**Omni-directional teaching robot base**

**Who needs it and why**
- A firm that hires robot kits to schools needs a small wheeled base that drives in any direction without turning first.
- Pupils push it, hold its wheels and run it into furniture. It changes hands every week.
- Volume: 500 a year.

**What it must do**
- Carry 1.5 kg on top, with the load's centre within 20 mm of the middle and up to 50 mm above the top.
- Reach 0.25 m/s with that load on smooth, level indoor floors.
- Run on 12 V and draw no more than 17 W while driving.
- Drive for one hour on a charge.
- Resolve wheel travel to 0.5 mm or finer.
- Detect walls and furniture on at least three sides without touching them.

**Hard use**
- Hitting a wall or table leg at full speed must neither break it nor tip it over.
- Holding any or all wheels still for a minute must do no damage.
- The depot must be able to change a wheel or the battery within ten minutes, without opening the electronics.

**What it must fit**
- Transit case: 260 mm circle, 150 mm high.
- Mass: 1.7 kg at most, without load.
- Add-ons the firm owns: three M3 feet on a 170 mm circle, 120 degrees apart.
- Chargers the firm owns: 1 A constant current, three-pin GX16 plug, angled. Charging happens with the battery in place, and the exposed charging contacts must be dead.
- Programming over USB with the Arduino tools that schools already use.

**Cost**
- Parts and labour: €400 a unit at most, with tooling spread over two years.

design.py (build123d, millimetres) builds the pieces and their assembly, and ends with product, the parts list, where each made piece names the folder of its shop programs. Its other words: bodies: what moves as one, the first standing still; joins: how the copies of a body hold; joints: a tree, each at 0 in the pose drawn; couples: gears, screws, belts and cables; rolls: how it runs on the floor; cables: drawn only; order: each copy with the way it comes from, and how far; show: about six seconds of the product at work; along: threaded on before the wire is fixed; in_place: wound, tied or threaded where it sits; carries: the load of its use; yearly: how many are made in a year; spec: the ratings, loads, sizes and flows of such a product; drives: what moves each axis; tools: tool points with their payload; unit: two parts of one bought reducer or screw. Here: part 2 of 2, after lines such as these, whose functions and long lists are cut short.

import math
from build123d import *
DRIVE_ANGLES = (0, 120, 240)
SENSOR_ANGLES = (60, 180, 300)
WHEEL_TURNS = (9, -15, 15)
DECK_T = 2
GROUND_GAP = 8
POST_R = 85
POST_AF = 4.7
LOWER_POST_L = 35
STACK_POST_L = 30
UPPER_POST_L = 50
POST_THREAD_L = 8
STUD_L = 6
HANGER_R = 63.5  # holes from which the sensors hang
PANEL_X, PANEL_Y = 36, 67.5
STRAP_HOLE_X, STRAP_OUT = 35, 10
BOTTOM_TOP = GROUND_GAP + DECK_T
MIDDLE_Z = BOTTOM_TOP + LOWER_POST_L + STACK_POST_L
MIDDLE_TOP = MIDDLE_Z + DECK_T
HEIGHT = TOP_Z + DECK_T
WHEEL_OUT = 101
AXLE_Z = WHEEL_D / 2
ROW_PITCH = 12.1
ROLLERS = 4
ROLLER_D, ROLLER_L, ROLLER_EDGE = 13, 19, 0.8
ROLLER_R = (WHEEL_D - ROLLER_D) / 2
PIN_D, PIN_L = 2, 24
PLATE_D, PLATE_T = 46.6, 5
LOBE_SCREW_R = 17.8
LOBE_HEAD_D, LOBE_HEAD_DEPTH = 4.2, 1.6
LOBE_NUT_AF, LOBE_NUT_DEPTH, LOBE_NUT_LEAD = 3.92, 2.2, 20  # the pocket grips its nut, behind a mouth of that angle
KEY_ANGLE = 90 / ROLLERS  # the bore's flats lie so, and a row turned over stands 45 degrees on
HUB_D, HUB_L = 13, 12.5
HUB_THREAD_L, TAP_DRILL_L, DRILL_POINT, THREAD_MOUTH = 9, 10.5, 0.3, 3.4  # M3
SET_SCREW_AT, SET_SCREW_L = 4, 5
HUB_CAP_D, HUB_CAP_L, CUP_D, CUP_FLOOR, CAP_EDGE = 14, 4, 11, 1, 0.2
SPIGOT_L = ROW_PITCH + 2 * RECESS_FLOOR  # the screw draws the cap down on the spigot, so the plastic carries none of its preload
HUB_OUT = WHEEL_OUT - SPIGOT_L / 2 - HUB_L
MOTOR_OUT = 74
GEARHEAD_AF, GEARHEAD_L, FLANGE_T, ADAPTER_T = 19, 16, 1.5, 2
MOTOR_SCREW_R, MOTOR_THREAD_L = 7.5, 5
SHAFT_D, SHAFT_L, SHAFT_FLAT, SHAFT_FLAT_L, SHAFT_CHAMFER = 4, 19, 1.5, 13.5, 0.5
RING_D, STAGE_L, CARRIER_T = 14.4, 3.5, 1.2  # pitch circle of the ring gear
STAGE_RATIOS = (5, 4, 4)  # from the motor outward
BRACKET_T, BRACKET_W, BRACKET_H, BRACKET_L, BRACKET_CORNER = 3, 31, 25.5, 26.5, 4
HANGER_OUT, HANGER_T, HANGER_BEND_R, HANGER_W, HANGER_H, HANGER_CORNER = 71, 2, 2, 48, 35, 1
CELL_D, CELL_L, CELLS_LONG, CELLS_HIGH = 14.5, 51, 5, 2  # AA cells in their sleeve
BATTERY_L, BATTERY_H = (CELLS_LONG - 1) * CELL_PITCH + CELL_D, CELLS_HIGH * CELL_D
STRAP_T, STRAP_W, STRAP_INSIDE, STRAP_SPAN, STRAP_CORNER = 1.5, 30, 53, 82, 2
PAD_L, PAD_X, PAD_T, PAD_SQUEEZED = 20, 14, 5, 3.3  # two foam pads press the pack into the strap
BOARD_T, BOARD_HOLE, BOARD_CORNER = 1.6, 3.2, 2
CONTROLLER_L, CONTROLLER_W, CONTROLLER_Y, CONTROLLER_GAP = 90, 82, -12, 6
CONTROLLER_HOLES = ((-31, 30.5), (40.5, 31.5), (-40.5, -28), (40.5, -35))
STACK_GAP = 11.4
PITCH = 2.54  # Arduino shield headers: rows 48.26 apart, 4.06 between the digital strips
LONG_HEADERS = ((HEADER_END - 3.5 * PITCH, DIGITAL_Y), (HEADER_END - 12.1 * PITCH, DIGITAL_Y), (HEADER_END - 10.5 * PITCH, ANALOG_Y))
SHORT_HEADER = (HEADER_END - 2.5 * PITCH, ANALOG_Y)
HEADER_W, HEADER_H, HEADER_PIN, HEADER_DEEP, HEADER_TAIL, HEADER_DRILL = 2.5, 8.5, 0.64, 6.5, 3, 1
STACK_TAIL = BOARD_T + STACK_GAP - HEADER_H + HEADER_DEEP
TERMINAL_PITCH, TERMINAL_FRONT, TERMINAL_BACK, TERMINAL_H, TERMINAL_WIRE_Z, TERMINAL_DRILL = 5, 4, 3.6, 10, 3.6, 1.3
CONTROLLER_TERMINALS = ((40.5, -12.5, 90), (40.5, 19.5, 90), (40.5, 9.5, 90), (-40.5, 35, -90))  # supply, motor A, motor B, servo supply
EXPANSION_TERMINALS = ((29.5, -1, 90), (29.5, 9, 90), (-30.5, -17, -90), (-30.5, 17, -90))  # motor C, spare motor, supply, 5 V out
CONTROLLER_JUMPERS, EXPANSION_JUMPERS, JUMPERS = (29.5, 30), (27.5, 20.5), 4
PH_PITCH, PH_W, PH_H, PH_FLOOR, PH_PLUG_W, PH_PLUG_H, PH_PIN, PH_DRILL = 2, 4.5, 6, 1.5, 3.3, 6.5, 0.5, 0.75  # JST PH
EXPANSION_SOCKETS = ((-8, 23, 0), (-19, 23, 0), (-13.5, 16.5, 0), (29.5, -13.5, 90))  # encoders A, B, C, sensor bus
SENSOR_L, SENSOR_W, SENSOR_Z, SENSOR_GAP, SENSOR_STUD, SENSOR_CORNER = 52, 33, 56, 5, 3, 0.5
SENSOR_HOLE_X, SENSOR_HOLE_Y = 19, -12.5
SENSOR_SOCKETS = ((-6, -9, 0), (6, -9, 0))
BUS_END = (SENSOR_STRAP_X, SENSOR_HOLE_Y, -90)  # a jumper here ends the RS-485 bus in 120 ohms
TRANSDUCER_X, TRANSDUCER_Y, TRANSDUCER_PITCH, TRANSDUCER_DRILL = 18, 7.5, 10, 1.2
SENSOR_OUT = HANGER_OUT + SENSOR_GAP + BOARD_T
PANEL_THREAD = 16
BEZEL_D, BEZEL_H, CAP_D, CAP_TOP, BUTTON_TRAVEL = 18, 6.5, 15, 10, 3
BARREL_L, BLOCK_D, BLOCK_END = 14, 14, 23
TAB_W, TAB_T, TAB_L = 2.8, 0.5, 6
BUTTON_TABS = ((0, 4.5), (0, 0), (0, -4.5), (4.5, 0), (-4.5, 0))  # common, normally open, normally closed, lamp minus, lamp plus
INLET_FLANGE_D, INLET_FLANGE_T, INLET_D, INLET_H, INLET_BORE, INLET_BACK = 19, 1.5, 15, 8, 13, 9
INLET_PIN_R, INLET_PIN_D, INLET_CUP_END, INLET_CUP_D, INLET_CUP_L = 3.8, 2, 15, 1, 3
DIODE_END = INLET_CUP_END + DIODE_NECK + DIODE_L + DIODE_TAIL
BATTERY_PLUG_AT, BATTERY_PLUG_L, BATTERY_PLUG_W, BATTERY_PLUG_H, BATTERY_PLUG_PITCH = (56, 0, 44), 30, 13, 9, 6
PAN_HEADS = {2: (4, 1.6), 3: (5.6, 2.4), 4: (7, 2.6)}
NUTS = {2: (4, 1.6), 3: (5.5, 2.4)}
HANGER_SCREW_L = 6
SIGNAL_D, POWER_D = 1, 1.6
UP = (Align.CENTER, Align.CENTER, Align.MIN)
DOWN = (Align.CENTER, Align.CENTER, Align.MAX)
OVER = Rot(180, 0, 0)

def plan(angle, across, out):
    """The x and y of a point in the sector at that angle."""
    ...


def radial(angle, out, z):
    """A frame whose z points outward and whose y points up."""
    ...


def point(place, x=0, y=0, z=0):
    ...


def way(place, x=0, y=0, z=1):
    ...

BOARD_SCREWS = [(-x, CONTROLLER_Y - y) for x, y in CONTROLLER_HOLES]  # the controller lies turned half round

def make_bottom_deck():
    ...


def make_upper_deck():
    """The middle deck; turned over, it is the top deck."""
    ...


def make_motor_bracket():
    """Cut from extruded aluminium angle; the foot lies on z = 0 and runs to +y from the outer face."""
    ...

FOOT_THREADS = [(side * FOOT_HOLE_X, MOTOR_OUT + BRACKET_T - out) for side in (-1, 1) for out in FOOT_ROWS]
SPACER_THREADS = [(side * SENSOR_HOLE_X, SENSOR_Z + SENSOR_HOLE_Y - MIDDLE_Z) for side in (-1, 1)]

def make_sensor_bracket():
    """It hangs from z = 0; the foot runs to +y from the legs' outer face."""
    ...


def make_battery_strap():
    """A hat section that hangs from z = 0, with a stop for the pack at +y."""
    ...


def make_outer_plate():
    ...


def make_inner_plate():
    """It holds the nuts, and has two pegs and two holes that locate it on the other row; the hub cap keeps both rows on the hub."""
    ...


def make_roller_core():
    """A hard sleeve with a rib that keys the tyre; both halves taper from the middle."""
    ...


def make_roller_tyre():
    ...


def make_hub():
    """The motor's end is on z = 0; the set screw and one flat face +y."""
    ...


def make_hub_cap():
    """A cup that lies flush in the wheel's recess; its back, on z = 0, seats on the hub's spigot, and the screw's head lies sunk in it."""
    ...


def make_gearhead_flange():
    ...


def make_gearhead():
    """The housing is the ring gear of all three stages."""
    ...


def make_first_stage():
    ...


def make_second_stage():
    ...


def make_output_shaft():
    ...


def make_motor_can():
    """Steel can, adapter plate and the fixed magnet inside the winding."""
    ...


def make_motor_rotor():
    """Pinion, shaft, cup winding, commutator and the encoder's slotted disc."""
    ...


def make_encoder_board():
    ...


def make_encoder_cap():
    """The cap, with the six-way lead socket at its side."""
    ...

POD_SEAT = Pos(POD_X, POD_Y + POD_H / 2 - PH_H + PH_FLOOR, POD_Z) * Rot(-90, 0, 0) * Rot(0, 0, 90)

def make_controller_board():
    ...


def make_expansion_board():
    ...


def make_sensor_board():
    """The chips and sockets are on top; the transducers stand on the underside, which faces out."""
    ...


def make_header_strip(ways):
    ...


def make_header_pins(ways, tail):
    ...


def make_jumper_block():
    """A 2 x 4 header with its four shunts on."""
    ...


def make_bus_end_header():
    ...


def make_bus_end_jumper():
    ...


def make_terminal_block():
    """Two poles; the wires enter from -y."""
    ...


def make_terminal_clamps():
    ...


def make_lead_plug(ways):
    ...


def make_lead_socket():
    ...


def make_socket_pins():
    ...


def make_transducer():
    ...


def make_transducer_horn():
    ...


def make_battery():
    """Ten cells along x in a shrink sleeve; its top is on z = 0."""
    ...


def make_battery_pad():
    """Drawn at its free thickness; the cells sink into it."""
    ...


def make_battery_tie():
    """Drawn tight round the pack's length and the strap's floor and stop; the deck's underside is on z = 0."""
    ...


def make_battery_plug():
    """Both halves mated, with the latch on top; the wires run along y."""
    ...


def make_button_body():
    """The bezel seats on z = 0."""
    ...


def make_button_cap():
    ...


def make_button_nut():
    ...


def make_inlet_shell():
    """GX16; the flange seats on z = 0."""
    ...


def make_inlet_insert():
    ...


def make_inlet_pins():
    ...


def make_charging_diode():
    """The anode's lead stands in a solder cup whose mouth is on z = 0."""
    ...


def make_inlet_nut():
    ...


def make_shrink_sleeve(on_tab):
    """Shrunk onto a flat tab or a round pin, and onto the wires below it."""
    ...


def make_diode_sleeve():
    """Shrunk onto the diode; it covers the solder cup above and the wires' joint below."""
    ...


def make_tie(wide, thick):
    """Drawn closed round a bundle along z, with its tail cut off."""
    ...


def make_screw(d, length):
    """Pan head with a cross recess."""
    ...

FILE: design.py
def hexagon(across, length):
    with BuildPart(mode=Mode.PRIVATE) as bar:
        Cylinder(0.59 * across, length, align=UP)
        chamfer(bar.edges().filter_by(GeomType.CIRCLE), 0.08 * across)
        with BuildSketch():
            RegularPolygon(across / 2, 6, major_radius=False)
        extrude(amount=length, mode=Mode.INTERSECT)
    return bar.part


def make_nut(d):
    with BuildPart() as nut:
        add(hexagon(*NUTS[d]))
        Hole(d / 2)
    return nut.part


def thread_depth(length):
    return min(POST_THREAD_L, length - 0.8)


def make_standoff(length, stud=0):
    """M3; tapped at the top, and at the bottom tapped or with a stud of that length."""
    with BuildPart() as post:
        add(hexagon(POST_AF, length))
        with Locations((0, 0, length)):
            Cylinder(1.5, thread_depth(length), align=DOWN, mode=Mode.SUBTRACT)
        if stud:
            Cylinder(1.5, stud, align=DOWN)
        else:
            Cylinder(1.5, thread_depth(length), align=UP, mode=Mode.SUBTRACT)
    return post.part


def make_set_screw():
    with BuildPart() as screw:
        Cylinder(1.5, SET_SCREW_L, align=DOWN)
        chamfer(screw.edges().group_by(Axis.Z)[0], 0.35)
        with BuildSketch():
            RegularPolygon(0.75, 6, major_radius=False)
        extrude(amount=-1.6, mode=Mode.SUBTRACT)
    return screw.part


def make_roller_pin():
    with BuildPart() as pin:
        Cylinder(PIN_D / 2, PIN_L, align=UP)
        chamfer(pin.edges().filter_by(GeomType.CIRCLE), 0.2)
    return pin.part


# ---------------------------------------------------------------- places

MOTORS = [radial(a, MOTOR_OUT, AXLE_Z) for a in DRIVE_ANGLES]
SHAFTS = [m * Rot(0, 0, turn + KEY_ANGLE) for m, turn in zip(MOTORS, WHEEL_TURNS)]
HUBS = [s * Pos(0, 0, HUB_OUT - MOTOR_OUT) for s in SHAFTS]
WHEELS = [s * Pos(0, 0, WHEEL_OUT - MOTOR_OUT) for s in SHAFTS]
ROWS = [w * side * Pos(0, 0, ROW_PITCH / 2) * Rot(0, 0, -KEY_ANGLE) for w in WHEELS for side in (Rot(0, 0, 0), OVER)]
LOBES = [r * Rot(0, 0, k * 360 / ROLLERS) * Pos(LOBE_SCREW_R, 0, 0) for r in ROWS for k in range(ROLLERS)]
ROLLER_PLACES = [r * Rot(0, 0, (k + 0.5) * 360 / ROLLERS) * Pos(ROLLER_R, 0, 0) * Rot(90, 0, 180) for r in ROWS for k in range(ROLLERS)]
BRACKETS = [Rot(0, 0, a) * Pos(0, -MOTOR_OUT - BRACKET_T, BOTTOM_TOP) for a in DRIVE_ANGLES]
LOWER_POSTS = [Rot(0, 0, a) * Pos(0, -POST_R, 0) for a in SENSOR_ANGLES]
UPPER_POSTS = [Rot(0, 0, a) * Pos(0, -POST_R, 0) for a in DRIVE_ANGLES]
SENSORS = [radial(a, SENSOR_OUT, SENSOR_Z) * Rot(0, 180, 0) for a in SENSOR_ANGLES]
SENSOR_FIXINGS = [s * Pos(side * SENSOR_HOLE_X, SENSOR_HOLE_Y, 0) * OVER for s in SENSORS for side in (-1, 1)]
TRANSDUCERS = [s * Pos(side * TRANSDUCER_X, TRANSDUCER_Y, 0) * OVER for s in SENSORS for side in (-1, 1)]
CONTROLLER = Pos(0, CONTROLLER_Y, MIDDLE_TOP + CONTROLLER_GAP) * Rot(0, 0, 180)
EXPANSION = CONTROLLER * Pos(0, 0, BOARD_T + STACK_GAP)
STRAP = Pos(0, -STRAP_OUT, MIDDLE_Z)
BATTERY = STRAP * Pos(0, 0, -PAD_SQUEEZED)
STRAP_SCREWS = [(side * STRAP_HOLE_X, -STRAP_OUT) for side in (-1, 1)]
BUTTON = Pos(-PANEL_X, PANEL_Y, MIDDLE_TOP)
INLET = Pos(PANEL_X, PANEL_Y, MIDDLE_TOP) * Rot(0, 0, 180)  # its key points inward; the charger's lead has an angled plug, to pass under the top deck


def on(board, place):
    x, y, angle = (*place, 0)[:3]
    return board * Pos(x, y, BOARD_T) * Rot(0, 0, angle)


TERMINALS = [on(CONTROLLER, t) for t in CONTROLLER_TERMINALS] + [on(EXPANSION, t) for t in EXPANSION_TERMINALS]
SOCKETS = [on(EXPANSION, s) for s in EXPANSION_SOCKETS] + [on(board, s) for board in SENSORS for s in SENSOR_SOCKETS]
PLUGGED = [k for k in range(len(SOCKETS)) if k != len(SOCKETS) - 2]  # the last sensor's front socket stays free
PLUGS = [SOCKETS[k] * Pos(0, 0, PH_FLOOR) for k in PLUGGED]
BUS_ENDS = [on(board, BUS_END) for board in SENSORS]
MOTOR_PLUGS = [m * POD_SEAT for m in MOTORS]
PLUS_PIN, MINUS_PIN = (INLET * Pos(*plan(a, 0, INLET_PIN_R)) for a in (240, 120))
TAB_SLEEVES = [BUTTON * Pos(*BUTTON_TABS[k], -BLOCK_END) for k in (0, 1, 3, 4)]

# ---------------------------------------------------------------- harness

POWER_RUN = [(-17, 40, 56), (-17, 40, 72), (-18, 40, 84), (-27, 36, 103), (-49, 23, 117), (-67, 13, 121), (-76, 3, 120), (-73, -6, 115), (-68, -10, 110)]
RIBBON_RUN = [(-5, 41, 56), (-5, 41, 76), (-3, 41, 90), (11, 36, 104), (31, 29, 112), (44, 16, 115), (39, 0, 118), (25, -13, 120)]
POWER_TIES, RIBBON_TIES = (2, 5, 7), (4, 7)  # the points of each run at which it is tied
POWER_BUNDLE_D, RIBBON_W, RIBBON_T = 5.5, 8 * SIGNAL_D + 0.6, 2 * SIGNAL_D + 0.4


def headings(points):
    """The way a wire runs at each of its points."""
    steps = [(b - a).normalized() for a, b in zip(points, points[1:])]
    return [(a + b).normalized() for a, b in zip(steps[:1] + steps, steps + steps[-1:])]


def frames(run, across=(1, 0, 0)):
    """A plane square to the run at each of its points, without twist from one to the next."""
    points, planes, x = [Vector(p) for p in run], [], Vector(across)
    for p, t in zip(points, headings(points)):
        x = (x - t * x.dot(t)).normalized()
        planes.append(Plane(p, x, t))
    return planes


def beside(run, u, v=0, across=(1, 0, 0)):
    return [f.from_local_coords((u, v, 0)) for f in frames(run, across)]


def wire(d, colour, start, between, end):
    """start and end: a point and the way out of the terminal there."""
    points = [start[0], *map(Vector, between), end[0]]
    ways = [start[1], *headings(points)[1:-1], -end[1]]
    return {"d": d, "finish": colour + " plastic", "through": [["chassis", [round(c, 2) for c in p], [round(c, 3) for c in t]] for p, t in zip(points, ways)]}


def plug_pin(plug, k, ways):
    return point(plug, (k - (ways - 1) / 2) * PH_PITCH, 0, PH_PLUG_H - 1), way(plug)


def terminal_pole(terminal, k):
    return point(terminal, (k - 0.5) * TERMINAL_PITCH, -1.5, TERMINAL_WIRE_Z), way(terminal, 0, -1, 0)


def clear(end, length):
    return end[0] + end[1] * length


def bow(end, points, radius):
    """The points, led in by a bend of that radius from a terminal."""
    side = Vector(points[0]) - end[0]
    side = (side - end[1] * side.dot(end[1])).normalized()
    return [end[0] + (end[1] * math.sin(math.radians(60)) + side * math.cos(math.radians(60))) * radius, *points]


def power_wire(n, colour, start, below, terminal, k):
    """The nth of the eight wires in the power bundle."""
    u, v = (0, 0) if n == 7 else plan(n * 360 / 7, 0, (POWER_BUNDLE_D - POWER_D) / 2 - 0.05)
    end = terminal_pole(terminal, k)
    turn = (Vector(POWER_RUN[-1]) + clear(end, 12)) / 2
    return wire(POWER_D, colour, start, [*below, *beside(POWER_RUN, u, v), *bow(end, [turn], 12)[::-1]], end)


def ribbon_wire(n, k, start, below, above, plug):
    """Core k of the nth flat cable; the four lie two by two."""
    end = plug_pin(plug, k, 4)
    run = beside(RIBBON_RUN, (4 * (n % 2) + k - 3.5) * SIGNAL_D, (n // 2 - 0.5) * SIGNAL_D)
    return wire(SIGNAL_D, "white", start, [*below, *run, *beside(above, (k - 1.5) * SIGNAL_D), clear(end, 5)], end)


def harness():
    cables, down, colours = [], Vector(0, 0, -1), ("red", "black")
    motor_ways = ([(10, -10, 38), (-8, 16, 38), (-15, 33, 44)], [(-2, 34, 39), (-12, 39, 45)], [(-27, 10, 39.5), (-21, 31, 43)])
    encoder_ways = ([(15, -8, 38), (3, 18, 37.5), (-3, 30, 38.5), (-5, 38, 46)], [(8, 34, 38), (0, 40, 45)], [(-21, 7, 38.5), (-12, 22, 39), (-8, 35, 45)])
    encoder_tops = ([(16, -24, 121), (9, -32, 118)], [(20, -24, 120), (19, -32, 117.5)], [(19, -20, 120), (15, -26, 116.5)])
    for n, (plug, terminal) in enumerate(zip(MOTOR_PLUGS, (TERMINALS[1], TERMINALS[2], TERMINALS[4]))):
        for k, colour in enumerate(colours):
            start = plug_pin(plug, k, 6)
            cables.append(power_wire(2 * n + k, colour, start, bow(start, beside(motor_ways[n], (k - 0.5) * POWER_D), 10), terminal, k))
        for k in range(4):
            start = plug_pin(plug, k + 2, 6)
            cables.append(ribbon_wire(n, k, start, bow(start, beside(encoder_ways[n], (k - 1.5) * SIGNAL_D), 10), encoder_tops[n], PLUGS[n]))
    for k in range(4):  # the sensor bus: expansion board, right sensor, rear sensor, left sensor; the pack's way out to the front stays free
        start = plug_pin(PLUGS[5], k, 4)
        below = bow(start, beside([(38, -20, 56), (33, 5, 57), (31, 27, 52), (17, 40, 45), (3, 43, 46)], (1.5 - k) * SIGNAL_D, across=(0, 0, 1)), 7)
        cables.append(ribbon_wire(3, k, start, below, [(5, -20, 121), (-16, -14, 121), (-27, -2, 118)], PLUGS[3]))
        for a, b, run in ((7, 4, [(18, 52, 52), (38, 28, 56), (41, -8, 55)]), (6, 8, [(-18, 52, 52), (-38, 28, 56), (-41, -8, 55)])):
            start, end = plug_pin(PLUGS[a], k, 4), plug_pin(PLUGS[b], k, 4)
            link = bow(start, beside(run, (k - 1.5) * SIGNAL_D, across=(0, 0, 1)), 7)
            cables.append(wire(SIGNAL_D, "white", start, bow(end, link[::-1], 7)[::-1], end))
    tabs = [(point(BUTTON, x, y, -BLOCK_END - TAB_L), down) for x, y in BUTTON_TABS]
    cups = [(point(PLUS_PIN, z=-DIODE_END), down), (point(MINUS_PIN, z=-INLET_CUP_END), down)]  # the red wires meet on the diode's cathode
    for k, colour in enumerate(colours):
        x, y, z = Vector(BATTERY_PLUG_AT) + Vector((0.5 - k) * BATTERY_PLUG_PITCH, 0, 0)
        pack_side, robot_side = [(Vector(x, y + s * (BATTERY_PLUG_L / 2 - 2), z), Vector(0, s, 0)) for s in (-1, 1)]
        pack = (point(BATTERY, CELL_L / 2, -2 * CELL_D + 3 * k, CELL_D / 2 - BATTERY_H), Vector(1, 0, 0))
        cables.append(wire(POWER_D, colour, pack, [(38 - 2 * k, -37 + 3 * k, 48), (x - 6, -27 + 2 * k, z)], pack_side))
        loop = [(62 + 2 * k, 28, 43 - 3 * k), (57, 45, 43 - 3 * k), (47 - 6 * k, 60 + 2 * k, 39 + 2 * k)]
        cables.append(wire(POWER_D, colour, robot_side, [*loop, clear(cups[k], 10)], cups[k]))
        tab = tabs[3 * k]
        under = [(x0, y0 - 2 * k, z0 + 2 * k) for x0, y0, z0 in ((28, 60, 34), (0, 52, 31), (-17, 56, 24), (-29 + 3 * k, 65, 25))]
        cables.append(wire(POWER_D, colour, cups[k], [clear(cups[k], 14), *under, clear(tab, 10)], tab))
        tab = tabs[1 + 2 * k]
        cables.append(power_wire(6 + k, colour, tab, [clear(tab, 12), (-35 + 4 * k, 62, 22 + 3 * k), (-27 + 3 * k, 52, 23 + 4 * k), (-19 + 2 * k, 43, 41)], TERMINALS[0], k))
    cables.append(wire(SIGNAL_D, "black", tabs[1], [clear(tabs[1], 10), (-33, 70, 26), (-38.5, 72, 19), (-44, 70, 26), clear(tabs[4], 10)], tabs[4]))  # lights the button
    return cables


if __name__ == "__main__":
    upper_deck, motor_bracket, sensor_bracket, sensor_board = make_upper_deck(), make_motor_bracket(), make_sensor_bracket(), make_sensor_board()
    outer_plate, inner_plate, core, tyre, pin, hub = make_outer_plate(), make_inner_plate(), make_roller_core(), make_roller_tyre(), make_roller_pin(), make_hub()
    flange, gearhead, first_stage, second_stage, shaft = make_gearhead_flange(), make_gearhead(), make_first_stage(), make_second_stage(), make_output_shaft()
    can, rotor, encoder_board, encoder_cap = make_motor_can(), make_motor_rotor(), make_encoder_board(), make_encoder_cap()
    lower_post, stack_post, upper_post = make_standoff(LOWER_POST_L), make_standoff(STACK_POST_L, STUD_L), make_standoff(UPPER_POST_L)
    board_spacer, sensor_spacer = make_standoff(CONTROLLER_GAP, STUD_L), make_standoff(SENSOR_GAP, SENSOR_STUD)
    m2x6, m2x8, m3x5, m3x6, m3x8, hanger_screw = (make_screw(*size) for size in ((2, 6), (2, 8), (3, 5), (3, 6), (3, 8), (4, HANGER_SCREW_L)))
    m2_nut, m3_nut, set_screw, hub_cap = make_nut(2), make_nut(3), make_set_screw(), make_hub_cap()
    tab_sleeve, battery_pad, bus_end_header = make_shrink_sleeve(True), make_battery_pad(), make_bus_end_header()
    strip_8, strip_6 = make_header_strip(8), make_header_strip(6)
    pins_8, stack_pins_8 = make_header_pins(8, HEADER_TAIL), make_header_pins(8, STACK_TAIL)
    terminal, clamps, jumper_block = make_terminal_block(), make_terminal_clamps(), make_jumper_block()
    socket, socket_pins, plug, motor_plug = make_lead_socket(), make_socket_pins(), make_lead_plug(4), make_lead_plug(6)
    transducer, horn = make_transducer(), make_transducer_horn()
    power_tie, ribbon_tie = make_tie(POWER_BUNDLE_D, POWER_BUNDLE_D), make_tie(RIBBON_W, RIBBON_T)
    assembly = Compound(children=[
        Pos(0, 0, GROUND_GAP) * make_bottom_deck(),  # Bottom deck-1
        Pos(0, 0, MIDDLE_Z) * upper_deck,  # Upper deck-1
        Pos(0, 0, HEIGHT) * Rot(0, 180, 0) * upper_deck,  # Upper deck-2
        *[p * Pos(0, 0, BOTTOM_TOP) * lower_post for p in LOWER_POSTS],  # Lower post
        *[p * Pos(0, 0, BOTTOM_TOP + LOWER_POST_L) * stack_post for p in LOWER_POSTS],  # Stacking post
        *[p * Pos(0, 0, MIDDLE_TOP) * upper_post for p in UPPER_POSTS],  # Upper post
        *[p * Pos(0, 0, GROUND_GAP) * OVER * m3x8 for p in LOWER_POSTS],  # Deck screw
        *[p * Pos(0, 0, MIDDLE_TOP) * m3x8 for p in LOWER_POSTS],  # Deck screw
        *[p * Pos(0, 0, MIDDLE_Z) * OVER * m3x8 for p in UPPER_POSTS],  # Deck screw
        *[p * Pos(0, 0, HEIGHT) * m3x8 for p in UPPER_POSTS],  # Deck screw
        *[b * motor_bracket for b in BRACKETS],  # Motor bracket
        *[b * Pos(x, y, -DECK_T) * OVER * m3x5 for b in BRACKETS for x, y in FOOT_THREADS],  # Bracket screw
        *[m * flange for m in MOTORS],  # Gearhead flange
        *[m * gearhead for m in MOTORS],  # Gearhead
        *[m * first_stage for m in MOTORS],  # First planet stage
        *[m * second_stage for m in MOTORS],  # Second planet stage
        *[s * shaft for s in SHAFTS],  # Output shaft
        *[m * can for m in MOTORS],  # Motor can
        *[m * rotor for m in MOTORS],  # Motor rotor
        *[m * encoder_board for m in MOTORS],  # Encoder board
        *[m * encoder_cap for m in MOTORS],  # Encoder cap
        *[m * Rot(0, 0, a) * Pos(0, MOTOR_SCREW_R, BRACKET_T) * m2x6 for m in MOTORS for a in DRIVE_ANGLES],  # Motor screw
        *[h * hub for h in HUBS],  # Hub
        *[h * Pos(0, SHAFT_FLAT + SET_SCREW_L, SET_SCREW_AT) * Rot(-90, 0, 0) * set_screw for h in HUBS],  # Set screw
        *[r * outer_plate for r in ROWS],  # Wheel outer plate
        *[r * OVER * inner_plate for r in ROWS],  # Wheel inner plate
        *[r * core for r in ROLLER_PLACES],  # Roller core
        *[r * tyre for r in ROLLER_PLACES],  # Roller tyre
        *[r * Pos(0, 0, -PIN_L / 2) * pin for r in ROLLER_PLACES],  # Roller pin
        *[p * Pos(0, 0, PLATE_T - LOBE_HEAD_DEPTH) * m2x8 for p in LOBES],  # Lobe screw
        *[p * Pos(0, 0, LOBE_NUT_DEPTH - PLATE_T) * OVER * Rot(0, 0, 30) * m2_nut for p in LOBES],  # Lobe nut
        *[w * Pos(0, 0, SPIGOT_L / 2) * hub_cap for w in WHEELS],  # Hub cap
        *[w * Pos(0, 0, SPIGOT_L / 2 + CUP_FLOOR) * m3x8 for w in WHEELS],  # Wheel screw
        *[Rot(0, 0, a) * Pos(0, -HANGER_OUT, MIDDLE_Z) * sensor_bracket for a in SENSOR_ANGLES],  # Sensor bracket
        *[Pos(*plan(a, 0, HANGER_R), MIDDLE_TOP) * hanger_screw for a in SENSOR_ANGLES],  # Hanger screw
        *[s * sensor_board for s in SENSORS],  # Sensor board
        *[f * Pos(0, 0, -BOARD_T - SENSOR_GAP) * sensor_spacer for f in SENSOR_FIXINGS],  # Sensor spacer
        *[f * m3x5 for f in SENSOR_FIXINGS],  # Sensor screw
        *[t * transducer for t in TRANSDUCERS],  # Transducer
        *[t * horn for t in TRANSDUCERS],  # Transducer horn
        *[e * bus_end_header for e in BUS_ENDS],  # Bus end header
        BUS_ENDS[-1] * Pos(0, 0, PITCH) * make_bus_end_jumper(),  # Bus end jumper-1
        BATTERY * make_battery(),  # Battery-1
        STRAP * make_battery_strap(),  # Battery strap-1
        *[STRAP * Pos(side * PAD_X, 0, 0) * battery_pad for side in (-1, 1)],  # Battery pad
        STRAP * make_battery_tie(),  # Battery tie-1
        *[Pos(x, y, MIDDLE_TOP) * m3x8 for x, y in STRAP_SCREWS],  # Deck screw
        *[Pos(x, y, MIDDLE_Z - STRAP_T) * OVER * m3_nut for x, y in STRAP_SCREWS],  # Nut
        Pos(BATTERY_PLUG_AT) * make_battery_plug(),  # Battery plug-1
        BUTTON * make_button_body(),  # Button body-1
        BUTTON * make_button_cap(),  # Button cap-1
        BUTTON * make_button_nut(),  # Button nut-1
        INLET * make_inlet_shell(),  # Charging socket-1
        INLET * make_inlet_insert(),  # Charging socket insert-1
        INLET * make_inlet_pins(),  # Charging socket pins-1
        INLET * make_inlet_nut(),  # Charging socket nut-1
        PLUS_PIN * Pos(0, 0, -INLET_CUP_END) * make_charging_diode(),  # Charging diode-1
        *[Pos(x, y, MIDDLE_TOP) * board_spacer for x, y in BOARD_SCREWS],  # Board spacer
        *[Pos(x, y, MIDDLE_Z) * OVER * m3_nut for x, y in BOARD_SCREWS],  # Nut
        *[on(CONTROLLER, h) * m3x6 for h in CONTROLLER_HOLES],  # Board screw
        CONTROLLER * make_controller_board(),  # Controller board-1
        EXPANSION * make_expansion_board(),  # Expansion board-1
        *[on(CONTROLLER, h) * strip_8 for h in LONG_HEADERS],  # Header 8
        *[on(CONTROLLER, h) * pins_8 for h in LONG_HEADERS],  # Header pins 8
        on(CONTROLLER, SHORT_HEADER) * strip_6,  # Header 6-1
        on(CONTROLLER, SHORT_HEADER) * make_header_pins(6, HEADER_TAIL),  # Header pins 6-1
        *[on(EXPANSION, h) * strip_8 for h in LONG_HEADERS],  # Stacking header 8
        *[on(EXPANSION, h) * stack_pins_8 for h in LONG_HEADERS],  # Stacking pins 8
        on(EXPANSION, SHORT_HEADER) * strip_6,  # Stacking header 6-1
        on(EXPANSION, SHORT_HEADER) * make_header_pins(6, STACK_TAIL),  # Stacking pins 6-1
        on(CONTROLLER, CONTROLLER_JUMPERS) * jumper_block,  # Jumper block-1
        on(EXPANSION, EXPANSION_JUMPERS) * jumper_block,  # Jumper block-2
        *[t * terminal for t in TERMINALS],  # Terminal block
        *[t * clamps for t in TERMINALS],  # Terminal clamps
        *[s * socket for s in SOCKETS],  # Lead socket
        *[s * socket_pins for s in SOCKETS],  # Lead socket pins
        *[p * plug for p in PLUGS],  # Lead plug
        *[p * motor_plug for p in MOTOR_PLUGS],  # Motor plug
        *[s * tab_sleeve for s in TAB_SLEEVES],  # Tab sleeve
        MINUS_PIN * Pos(0, 0, -INLET_BACK - 1) * make_shrink_sleeve(False),  # Pin sleeve-1
        PLUS_PIN * Pos(0, 0, -INLET_BACK - 1) * make_diode_sleeve(),  # Diode sleeve-1
        *[frames(POWER_RUN)[k].location * power_tie for k in POWER_TIES],  # Power tie
        *[frames(RIBBON_RUN)[k].location * ribbon_tie for k in RIBBON_TIES],  # Ribbon tie
    ])


# ---------------------------------------------------------------- product

def copies(name, *numbers):
    return [f"{name}-{n}" for n in numbers]


def nth(name, k, each):
    """The kth set (from 0) of each copies."""
    return copies(name, *range(k * each + 1, (k + 1) * each + 1))


def put(names, source=None, travel=30):
    return {"put": names, **({"from": [round(c, 5) for c in source], "travel": travel} if source else {})}


def thread(male, d, pitch, start, end):
    return {"male": male, "d": d, "pitch": pitch, "from": start, "to": end}


def made(name, material, finish, threads=()):
    return {name: {"folder": name.lower().replace(" ", "_"), "material": material, "finish": finish, **({"threads": list(threads)} if threads else {})}}


def bought(name, material, finish, grams, threads=(), **more):
    return {"bought": name, "material": material, "finish": finish, "grams": grams, **({"threads": list(threads)} if threads else {}), **more}


def motor_threads(start, end):
    return [thread(False, 2, 0.4, [*plan(a, 0, -MOTOR_SCREW_R), -start], [*plan(a, 0, -MOTOR_SCREW_R), -end]) for a in DRIVE_ANGLES]


def standoff(length, stud, grams):
    depth = thread_depth(length)
    name = f"male-female hexagon standoff M3 x {length} + {stud}" if stud else f"hexagon standoff M3 x {length}, female-female"
    lower = thread(stud > 0, 3, 0.5, [0, 0, 0], [0, 0, -stud if stud else depth])
    return bought(f"{name}, {POST_AF} across flats, brass", "brass", "brass", grams, [thread(False, 3, 0.5, [0, 0, length], [0, 0, length - depth]), lower])


ABOVE, BELOW = (0, 0, 1), (0, 0, -1)
LETTERS = "ABC"
GEAR_TRAIN = (("rotor", "Motor rotor"), ("first stage", "First planet stage"), ("second stage", "Second planet stage"), ("omni wheel", "Output shaft"))
YELLOW, GREY, RUBBER = "#f5c416 paint", "#6c7074 plastic", "#2c2f31 rubber"
GEARMOTOR = "coreless DC motor 22 mm, 12 V, 0.5 A (6 W input), with planetary gearbox 80:1 and optical encoder, 120 rpm"
GEARMOTOR_PARTS = ("Gearhead flange", "Gearhead", "First planet stage", "Second planet stage", "Output shaft", "Motor can", "Motor rotor", "Encoder board", "Encoder cap")
POWER_BUTTON = "latching push button switch 16 mm, 3 A, lit 12 V"
CHARGING_SOCKET = "GX aviation connector, 16 mm panel socket with front flange, 3 pins, 7 A"
SONAR = "ultrasonic transducer 16 mm, 40 kHz, with horn"
TERMINAL = "terminal block, 2 poles, pcb 5.00 mm, 300 V, 10 A"
LEAD_SOCKET = "JST PH socket, 4 pins, top entry, 2 A"
HEADERS = [(f"{kind} {ways}-{n}", f"{pins} {ways}-{n}") for kind, pins in (("Header", "Header pins"), ("Stacking header", "Stacking pins")) for ways, n in ((8, 1), (8, 2), (8, 3), (6, 1))]
SOCKET_BOARDS = ["Expansion board-1"] * len(EXPANSION_SOCKETS) + [f"Sensor board-{k + 1}" for k in range(len(SENSORS)) for _ in SENSOR_SOCKETS]
ROLLER_NUMBERS = range(1, len(ROLLER_PLACES) + 1)
PER_WHEEL = 2 * ROLLERS


def wheel_steps(k):
    steps = []
    for row in (2 * k, 2 * k + 1):
        out = way(ROWS[row])
        numbers = range(row * ROLLERS + 1, (row + 1) * ROLLERS + 1)
        for n in numbers:
            axis = way(ROLLER_PLACES[n - 1])
            steps.append({"group": f"roller {n}", "steps": [put([f"Roller core-{n}"]), put([f"Roller tyre-{n}"], axis),  # the tyre is moulded round its core, not pushed on
                                                           put([f"Roller pin-{n}"], axis)]})
        steps.append({"group": f"row {row + 1}", "steps": [
            put([f"Wheel inner plate-{row + 1}"]), put(copies("Lobe nut", *numbers), -out, 10), put([f"@roller {n}" for n in numbers], out, 20),
            put([f"Wheel outer plate-{row + 1}"], out, 20), put(copies("Lobe screw", *numbers), out, 15)]})
    return steps


def drive_steps(k):
    out = way(MOTORS[k])
    return {"group": f"drive {LETTERS[k]}", "steps": [
        put([f"Motor bracket-{k + 1}"]), put([f"{part}-{k + 1}" for part in GEARMOTOR_PARTS], -out, 50), put(nth("Motor screw", k, 3), out, 15),
        put([f"Hub-{k + 1}"], out, 25), put([f"Set screw-{k + 1}"], way(HUBS[k], 0, 1, 0), 12)]}


def soldered(housing, contacts, numbers, source):
    return [put([f"{housing}-{n}", f"{contacts}-{n}"], source, 20) for n in numbers]


def sensor_steps(k):
    back = way(SENSORS[k])
    return [{"group": f"sensor board {k + 1}", "steps": [put([f"Sensor board-{k + 1}"]), *soldered("Transducer", "Transducer horn", (2 * k + 1, 2 * k + 2), -back),
                                                         *soldered("Lead socket", "Lead socket pins", (2 * k + 5, 2 * k + 6), back), put([f"Bus end header-{k + 1}"], back, 15),
                                                         *([put(["Bus end jumper-1"], back, 15)] if k == len(SENSORS) - 1 else [])]},
            {"group": f"sensor {k + 1}", "steps": [put([f"Sensor bracket-{k + 1}"]), put(nth("Sensor spacer", k, 2), -back, 15),
                                                   put([f"@sensor board {k + 1}"], -back, 20), put(nth("Sensor screw", k, 2), -back, 15),
                                                   put([f"Lead plug-{n + 1}" for n, s in enumerate(PLUGGED) if SOCKET_BOARDS[s] == f"Sensor board-{k + 1}"], back, 15)]}]


def travel(mm):
    """Sideways along x; the rollers of wheels B and C take up what lies along their axles."""
    turns = [round(math.degrees(-mm * way(row).X / (ROLLER_D / 2))) for row in ROWS]
    return {"roll": mm, **{f"roller {n}": turns[(n - 1) // ROLLERS] for n in ROLLER_NUMBERS[PER_WHEEL:]}}


product = {
    "name": "Three-wheel omni mobile base, 48 mm wheels",
    "yearly": 500,
    "pieces": {
        **made("Bottom deck", "aluminium 5052-H32", YELLOW),
        **made("Upper deck", "aluminium 5052-H32", YELLOW),
        **made("Battery strap", "aluminium 5052-H32", YELLOW),
        **made("Motor bracket", "aluminium 6061-T6", "black anodised", [thread(False, 3, 0.5, [x, y, 0], [x, y, BRACKET_T]) for x, y in FOOT_THREADS]),
        **made("Sensor bracket", "steel DC01", "black paint", [thread(False, 4, 0.7, [0, HANGER_OUT - HANGER_R, 0], [0, HANGER_OUT - HANGER_R, -HANGER_T]),
                                                               *[thread(False, 3, 0.5, [x, 0, z], [x, HANGER_T, z]) for x, z in SPACER_THREADS]]),
        **made("Hub", "aluminium 6061-T6", "aluminium", [thread(False, 3, 0.5, [0, 0, HUB_L + SPIGOT_L], [0, 0, HUB_L + SPIGOT_L - HUB_THREAD_L]),
                                                        thread(False, 3, 0.5, [0, HUB_D / 2, SET_SCREW_AT], [0, SHAFT_D / 2, SET_SCREW_AT])]),
        **made("Hub cap", "aluminium 6061-T6", "aluminium"),
        **made("Wheel outer plate", "PA6", GREY),
        **made("Wheel inner plate", "PA6", GREY),
        **made("Roller core", "PA6", "black plastic"),
        **made("Roller tyre", "TPE", RUBBER),
        **made("Controller board", "FR4", "green plastic"),
        **made("Expansion board", "FR4", "green plastic"),
        **made("Sensor board", "FR4", "green plastic"),
        "Gearhead flange": bought(GEARMOTOR, "steel", "steel", 5, motor_threads(0, FLANGE_T)),
        "Gearhead": bought(GEARMOTOR, "sintered steel", "blackened steel", 25, motor_threads(FLANGE_T, MOTOR_THREAD_L)),
        "First planet stage": bought(GEARMOTOR, "steel", "brass", 2.5),
        "Second planet stage": bought(GEARMOTOR, "steel", "brass", 2.5),
        "Output shaft": bought(GEARMOTOR, "steel C45", "steel", 4.5),
        "Motor can": bought(GEARMOTOR, "steel and magnet", "nickel", 62),
        "Motor rotor": bought(GEARMOTOR, "copper and steel", "copper", 10),
        "Encoder board": bought(GEARMOTOR, "FR4", "green plastic", 1),
        "Encoder cap": bought(GEARMOTOR, "PBT", "black plastic", 2.5),
        "Battery": bought("NiMH battery pack 12 V 1800 mAh, 10 x AA, with 2.6 A resettable fuse and thermal cut-out", "NiMH cells in PVC sleeve", "#8fcf6a plastic", 275),
        "Battery pad": bought(f"self-adhesive EPDM foam tape {STRAP_W} x {PAD_T}, {PAD_L} long", "foam", "black rubber", 0.4),
        "Battery tie": bought("releasable cable tie 3.6 x 300, nylon, 180 N", "pa66", "white plastic", 1, flexible=True),
        "Battery plug": bought("battery plug pair, 2 poles, keyed, Tamiya type, 10 A", "nylon", "white plastic", 4),
        "Button body": bought(POWER_BUTTON, "PBT", "black plastic", 6, [thread(True, PANEL_THREAD, 1, [0, 0, 0], [0, 0, -BARREL_L])]),
        "Button cap": bought(POWER_BUTTON, "PC", "#d8222a plastic", 1),
        "Button nut": bought(POWER_BUTTON, "PBT", "black plastic", 0.6, [thread(False, PANEL_THREAD, 1, [0, 0, -DECK_T], [0, 0, -DECK_T - 5])]),
        "Charging socket": bought(CHARGING_SOCKET, "zinc alloy, nickel plated", "nickel", 8, [thread(True, PANEL_THREAD, 1, [0, 0, 0], [0, 0, -INLET_BACK])]),
        "Charging socket insert": bought(CHARGING_SOCKET, "phenolic", "black plastic", 1.8),
        "Charging socket pins": bought(CHARGING_SOCKET, "brass, silver plated", "nickel", 1.5),
        "Charging socket nut": bought(CHARGING_SOCKET, "brass, nickel plated", "nickel", 2.5, [thread(False, PANEL_THREAD, 1, [0, 0, -DECK_T], [0, 0, -DECK_T - 3])]),
        "Charging diode": bought("Schottky diode SB240, 2 A, 40 V, DO-41", "epoxy, with tinned copper leads", "black plastic", 0.2),
        "Transducer": bought(SONAR, "aluminium, with tinned brass pins", "aluminium", 2),
        "Transducer horn": bought(SONAR, "ABS", "black plastic", 0.7),
        **{f"{kind} {ways}": bought(f"{name} 1x{ways}, 2.54 mm pitch, 8.5 mm high", material, finish, grams * ways)
           for ways in (8, 6) for name, strip, pins, tail in (("shield socket strip", "Header", "Header pins", HEADER_TAIL), ("stacking shield socket strip", "Stacking header", "Stacking pins", STACK_TAIL))
           for kind, material, finish, grams in ((strip, "PBT", "black plastic", 0.05), (pins, "phosphor bronze, gold flash", "gold", 0.0035 * tail))},

        "Jumper block": bought("pin header 2x4, 2.54 mm pitch, with four jumpers", "brass pins in PBT", "black plastic", 0.8),
        "Bus end header": bought("pin header 1x2 for a jumper, 2.54 mm pitch", "brass pins in PBT", "black plastic", 0.1),
        "Bus end jumper": bought("jumper, 2.54 mm pitch", "phosphor bronze in PBT", "black plastic", 0.1),
        "Terminal block": bought(TERMINAL, "pa66", "#5fb878 plastic", 0.5),
        "Terminal clamps": bought(TERMINAL, "brass, tinned", "tin", 1.2),
        "Lead socket": bought(LEAD_SOCKET, "pa66", "white plastic", 0.15),
        "Lead socket pins": bought(LEAD_SOCKET, "brass, tinned", "tin", 0.025),
        "Lead plug": bought("JST PH plug, 4 pins, keyed, 2 A", "pa66", "white plastic", 0.2),
        "Motor plug": bought("JST PH plug, 6 pins, keyed, 2 A", "pa66", "white plastic", 0.3),
        **{name: bought("heat-shrink sleeve 4 x 13", "polyolefin", "black plastic", 0.05, flexible=True) for name in ("Tab sleeve", "Pin sleeve")},
        "Diode sleeve": bought("heat-shrink sleeve 4 x 15", "polyolefin", "black plastic", 0.06, flexible=True),
        "Power tie": bought("cable tie 2.5 x 100, nylon, 80 N", "pa66", "white plastic", 0.1, flexible=True),
        "Ribbon tie": bought("cable tie 2.5 x 160, nylon, 80 N", "pa66", "white plastic", 0.1, flexible=True),
        "Lower post": standoff(LOWER_POST_L, 0, 4.7),
        "Stacking post": standoff(STACK_POST_L, STUD_L, 4.7),
        "Upper post": standoff(UPPER_POST_L, 0, 7.1),
        "Board spacer": standoff(CONTROLLER_GAP, STUD_L, 1),
        "Sensor spacer": standoff(SENSOR_GAP, SENSOR_STUD, 0.7),
        "Deck screw": {"bought": "ISO7045 M3x8", "finish": "nickel"},
        "Bracket screw": {"bought": "ISO7045 M3x5", "finish": "nickel"},
        "Hanger screw": bought(f"pan head screw JIS B 1111 M4x{HANGER_SCREW_L}, cross recess", "steel", "nickel", 1.2, [thread(True, 4, 0.7, [0, 0, 0], [0, 0, -HANGER_SCREW_L])]),
        "Sensor screw": {"bought": "ISO7045 M3x5", "finish": "nickel"},
        "Board screw": {"bought": "ISO7045 M3x6", "finish": "nickel"},
        "Motor screw": {"bought": "ISO7045 M2x6", "finish": "brass"},
        "Lobe screw": {"bought": "ISO7045 M2x8", "finish": "nickel"},
        "Lobe nut": {"bought": "ISO4032 M2"},
        "Nut": {"bought": "ISO4032 M3"},
        "Set screw": {"bought": "ISO4026 M3x5", "finish": "blackened steel"},
        "Roller pin": {"bought": "ISO2338 2x24"},
        "Wheel screw": {"bought": "ISO7045 M3x8", "finish": "nickel"},
    },
    "bodies": {
        "chassis": [],
        **{f"omni wheel {c}": [f"{part}-{k + 1}" for part in ("Output shaft", "Hub", "Set screw", "Hub cap", "Wheel screw")]
           + nth("Wheel outer plate", k, 2) + nth("Wheel inner plate", k, 2) + nth("Roller pin", k, PER_WHEEL) + nth("Lobe screw", k, PER_WHEEL) + nth("Lobe nut", k, PER_WHEEL)
           for k, c in enumerate(LETTERS)},
        **{f"{body} {c}": [f"{part}-{k + 1}"] for k, c in enumerate(LETTERS) for body, part in GEAR_TRAIN[:-1]},
        **{f"roller {n}": [f"Roller core-{n}", f"Roller tyre-{n}"] for n in ROLLER_NUMBERS},
        "button": ["Button cap-1"],
    },
    # Screws, studs and nuts in metal, but for the three wheel screws, go in with medium threadlocker, which is not listed as a join
    "joins": [
        *[[f"Roller tyre-{n}", f"Roller core-{n}", "overmould"] for n in ROLLER_NUMBERS],
        *[[name, f"Wheel inner plate-{row + 1}", "press"] for row in range(len(ROWS)) for name in nth("Lobe nut", row, ROLLERS)],
        *[[name, "Upper deck-1", "glue"] for name in nth("Battery pad", 0, 2)],
        *[["Battery tie-1", name, "tie"] for name in ("Battery-1", "Battery strap-1")],
        ["Charging socket insert-1", "Charging socket-1", "press"],
        ["Charging socket pins-1", "Charging socket insert-1", "press"],
        *[[name, "Button body-1", "press"] for name in nth("Tab sleeve", 0, len(TAB_SLEEVES))],  # shrunk on by heat
        ["Charging diode-1", "Charging socket pins-1", "solder"],
        ["Pin sleeve-1", "Charging socket pins-1", "press"],  # shrunk on by heat
        ["Diode sleeve-1", "Charging diode-1", "press"],  # shrunk on by heat
        *[[pins, strip, "press"] for strip, pins in HEADERS],
        *[[f"Lead socket pins-{n + 1}", f"Lead socket-{n + 1}", "press"] for n in range(len(SOCKETS))],
        *[[pins, board, "solder"] for (_, pins), board in zip(HEADERS, ["Controller board-1"] * 4 + ["Expansion board-1"] * 4)],
        *[[pins, strip, "press"] for (strip, _), (_, pins) in zip(HEADERS[:4], HEADERS[4:])],  # held by spring contacts, and pulled off by hand
        ["Jumper block-1", "Controller board-1", "solder"],
        ["Jumper block-2", "Expansion board-1", "solder"],
        *[[name, board, "solder"] for k, board in enumerate(("Controller board-1", "Expansion board-1")) for name in nth("Terminal clamps", k, 4)],
        *[[f"Lead socket pins-{n + 1}", board, "solder"] for n, board in enumerate(SOCKET_BOARDS)],
        *[[name, f"Sensor board-{k + 1}", "solder"] for k in range(len(SENSORS)) for name in (*nth("Transducer", k, 2), f"Bus end header-{k + 1}")],
        ["Bus end jumper-1", f"Bus end header-{len(SENSORS)}", "press"],  # held by spring contacts
        *[[f"Lead plug-{n + 1}", f"Lead socket-{s + 1}", "press"] for n, s in enumerate(PLUGGED)],  # held by spring contacts and a friction latch
        *[[f"Motor plug-{k + 1}", f"Encoder cap-{k + 1}", "press"] for k in range(len(MOTORS))],  # likewise
    ],
    "joints": [
        *[{"name": f"{body} {c}", "type": "hinge", "on": "chassis", "moves": f"{body} {c}", "at": point(m, z=z), "axis": way(m)}
          for c, m in zip(LETTERS, MOTORS) for body, z in (("omni wheel", 0), ("rotor", -GEARHEAD_L), ("first stage", STAGE_L / 2 - GEARHEAD_L), ("second stage", 1.5 * STAGE_L - GEARHEAD_L))],
        *[{"name": f"roller {n}", "type": "hinge", "on": f"omni wheel {LETTERS[(n - 1) // PER_WHEEL]}", "moves": f"roller {n}", "at": point(r), "axis": way(r)} for n, r in zip(ROLLER_NUMBERS, ROLLER_PLACES)],
        {"name": "button", "type": "slide", "on": "chassis", "moves": "button", "at": point(BUTTON, z=BEZEL_H), "axis": BELOW, "range": [0, BUTTON_TRAVEL]},  # its spring and latch are inside it
    ],
    "couples": [{"follows": f"{fast} {c}", "drive": f"{slow} {c}", "ratio": ratio, "between": [f"{sun}-{k + 1}", f"{planets}-{k + 1}"], "unit": True}
                for k, c in enumerate(LETTERS) for (fast, sun), (slow, planets), ratio in reversed(list(zip(GEAR_TRAIN, GEAR_TRAIN[1:], STAGE_RATIOS)))],
    # The motor (6.7 ohm, 11.6 mN m an ampere, 0.05 A idle) gives 0.68 N m an ampere at the wheel, through 80:1 at 73%: rated at 0.5 A, peak at 0.76 A; its driver's limit leaves about 0.20 N m.
    # Speed is unloaded at 12 V; at rated torque it is 89 rpm, or 86 rpm behind the bridge's 0.3 V
    "drives": [{"joint": f"omni wheel {c}", "by": [f"Motor can-{k + 1}", f"Motor rotor-{k + 1}"], "rated": 0.3, "peak": 0.48, "speed": 720, "brake": False} for k, c in enumerate(LETTERS)],
    "tools": [{"on": "Upper deck-2", "at": [0, 0, HEIGHT], "payload_kg": 1.5}],
    "carries": [{"on": ["Upper deck-2"], "newtons": 15}],
    # Rails: 12 V from the pack (2.6 A fuse), through the battery plug to the button (3 A), which is the motors' only way to any supply and so stops them;
    #   12 V switched, into the controller's supply terminal and by the VIN pin to the expansion board: 1.4 A at most, with all three motors at their limit;
    #   the controller's regulator is fed through a diode each from that rail and from its DC jack, so the jack reaches neither motors nor pack;
    #   5 V from the controller's regulator, or from the USB while rail and jack are under 6.5 V: 0.07 A for the controller, and by the 5 V pin up to 0.05 A for the expansion board's logic;
    #   3.3 V from that, by the 3.3 V pin, for the radio and card sockets; 5 V from the expansion board's regulator: 0.11 A for encoders and range finders;
    #   charging, 1 A at constant current, from the socket through the charging diode to the pack's side of the button; the diode keeps the socket's bare pins dead.
    # Motors A and B: a DRV8871 each (3.6 A peak) on the controller, by a red and a black wire each. Motor C: a DRV8871 on the expansion board, which has a second one spare.
    #   Each is rated at 0.5 A and would take 1.8 A stalled; a 160 kohm resistor makes its driver chop at 0.40 A, which leaves at most 1.1 W in the winding.
    # Encoders A, B, C: a four-core flat cable each (5 V, ground, two phases) to the expansion board, and on to pins D4 D5, A0 A1, A2 A3.
    # Range finders: three four-core RS-485 flat cables, from the expansion board to the right, rear and left sensor in turn; the last has the bus end jumper.
    #   Their addresses, 0x11, 0x12 and 0x13 in that order, are written to EEPROM with the firmware. No brakes, no fan.
    "cables": harness(),
    "order": [
        *[step for k in range(len(WHEELS)) for step in wheel_steps(k)],
        *[drive_steps(k) for k in range(len(MOTORS))],
        *[step for k in range(len(SENSORS)) for step in sensor_steps(k)],
        {"group": "controller", "steps": [put(["Controller board-1"]), *[put(list(h), ABOVE, 20) for h in HEADERS[:4]], put(["Jumper block-1"], ABOVE, 20),
                                          *soldered("Terminal block", "Terminal clamps", range(1, 5), ABOVE)]},
        {"group": "expansion", "steps": [put(["Expansion board-1"]), *[put(list(h), ABOVE, 25) for h in HEADERS[4:]], put(["Jumper block-2"], ABOVE, 20),
                                         *soldered("Terminal block", "Terminal clamps", range(5, 9), ABOVE), *soldered("Lead socket", "Lead socket pins", range(1, 5), ABOVE)]},
        {"group": "middle deck", "steps": [
            put(["Upper deck-1"]),
            put(["Button body-1", "Button cap-1"], ABOVE, 40), put(["Button nut-1"], BELOW, 35),
            put(["Charging socket-1", "Charging socket insert-1", "Charging socket pins-1"], ABOVE), put(["Charging socket nut-1"], BELOW),
            put(["Charging diode-1"], BELOW, 10), put([*nth("Tab sleeve", 0, len(TAB_SLEEVES)), "Pin sleeve-1", "Diode sleeve-1"], BELOW, 20),
            put(nth("Board spacer", 0, 4), ABOVE, 15), put(copies("Nut", 3, 4, 5, 6), BELOW, 15),
            put(nth("Upper post", 0, 3), ABOVE, 15), put(nth("Deck screw", 2, 3), BELOW, 15),
            put(nth("Battery pad", 0, 2), BELOW, 10), put(["Battery strap-1"], BELOW, 40), put(copies("Deck screw", 13, 14), ABOVE, 15), put(copies("Nut", 1, 2), BELOW, 40),
            put(nth("Stacking post", 0, 3), BELOW, 15), put(nth("Deck screw", 1, 3), ABOVE, 15),
            put([f"@sensor {k + 1}" for k in range(len(SENSORS))], BELOW, 45), put(nth("Hanger screw", 0, 3), ABOVE, 15),  # each fork slides up its post
            put(nth("Lower post", 0, 3), BELOW, 15)]},
        put(["Bottom deck-1"]),
        *[step for k, c in enumerate(LETTERS) for step in (put([f"@drive {c}"], ABOVE, 40), put(nth("Bracket screw", k, 4), BELOW, 15))],
        put(nth("Motor plug", 0, 3), ABOVE, 20),
        put(["@middle deck"], ABOVE, 70), put(nth("Deck screw", 0, 3), BELOW, 15),
        put(["@controller"], ABOVE, 60), put(nth("Board screw", 0, 4), ABOVE, 25),
        put(["@expansion"], ABOVE, 50), put(nth("Lead plug", 0, 4), ABOVE, 20),
        {"put": nth("Power tie", 0, len(POWER_TIES)) + nth("Ribbon tie", 0, len(RIBBON_TIES)), "in_place": "tied"},
        put(["Upper deck-2"], ABOVE, 20), put(nth("Deck screw", 3, 3), ABOVE, 15),
        put(["Battery-1"], (0, -1, 0), 125),  # it is charged in place; with wheel A off, it slides in over the hub to its stop
        {"put": ["Battery tie-1"], "in_place": "tied"}, put(["Battery plug-1"], (0.8, 0.6, 0), 60),
        *[put([name], way(w), 35) for k, w in enumerate(WHEELS) for name in (f"@row {2 * k + 2}", f"@row {2 * k + 1}", f"Hub cap-{k + 1}", f"Wheel screw-{k + 1}")],
    ],
    "rolls": {"along": [1, 0, 0], "wheels": [[f"omni wheel {c}", *nth("Roller tyre", k, PER_WHEEL)] for k, c in enumerate(LETTERS)]},
    "show": [
        {"move": {"button": BUTTON_TRAVEL}, "seconds": 0.5},
        {"move": travel(160), "seconds": 1.5},
        {"move": travel(-160), "seconds": 2.6},
        {"move": travel(0), "seconds": 1.5},
    ],
    "spec": {"size": [None, None, HEIGHT + PAN_HEADS[3][1]], "grams": 1500, "volts": 12, "watts": 17},
}
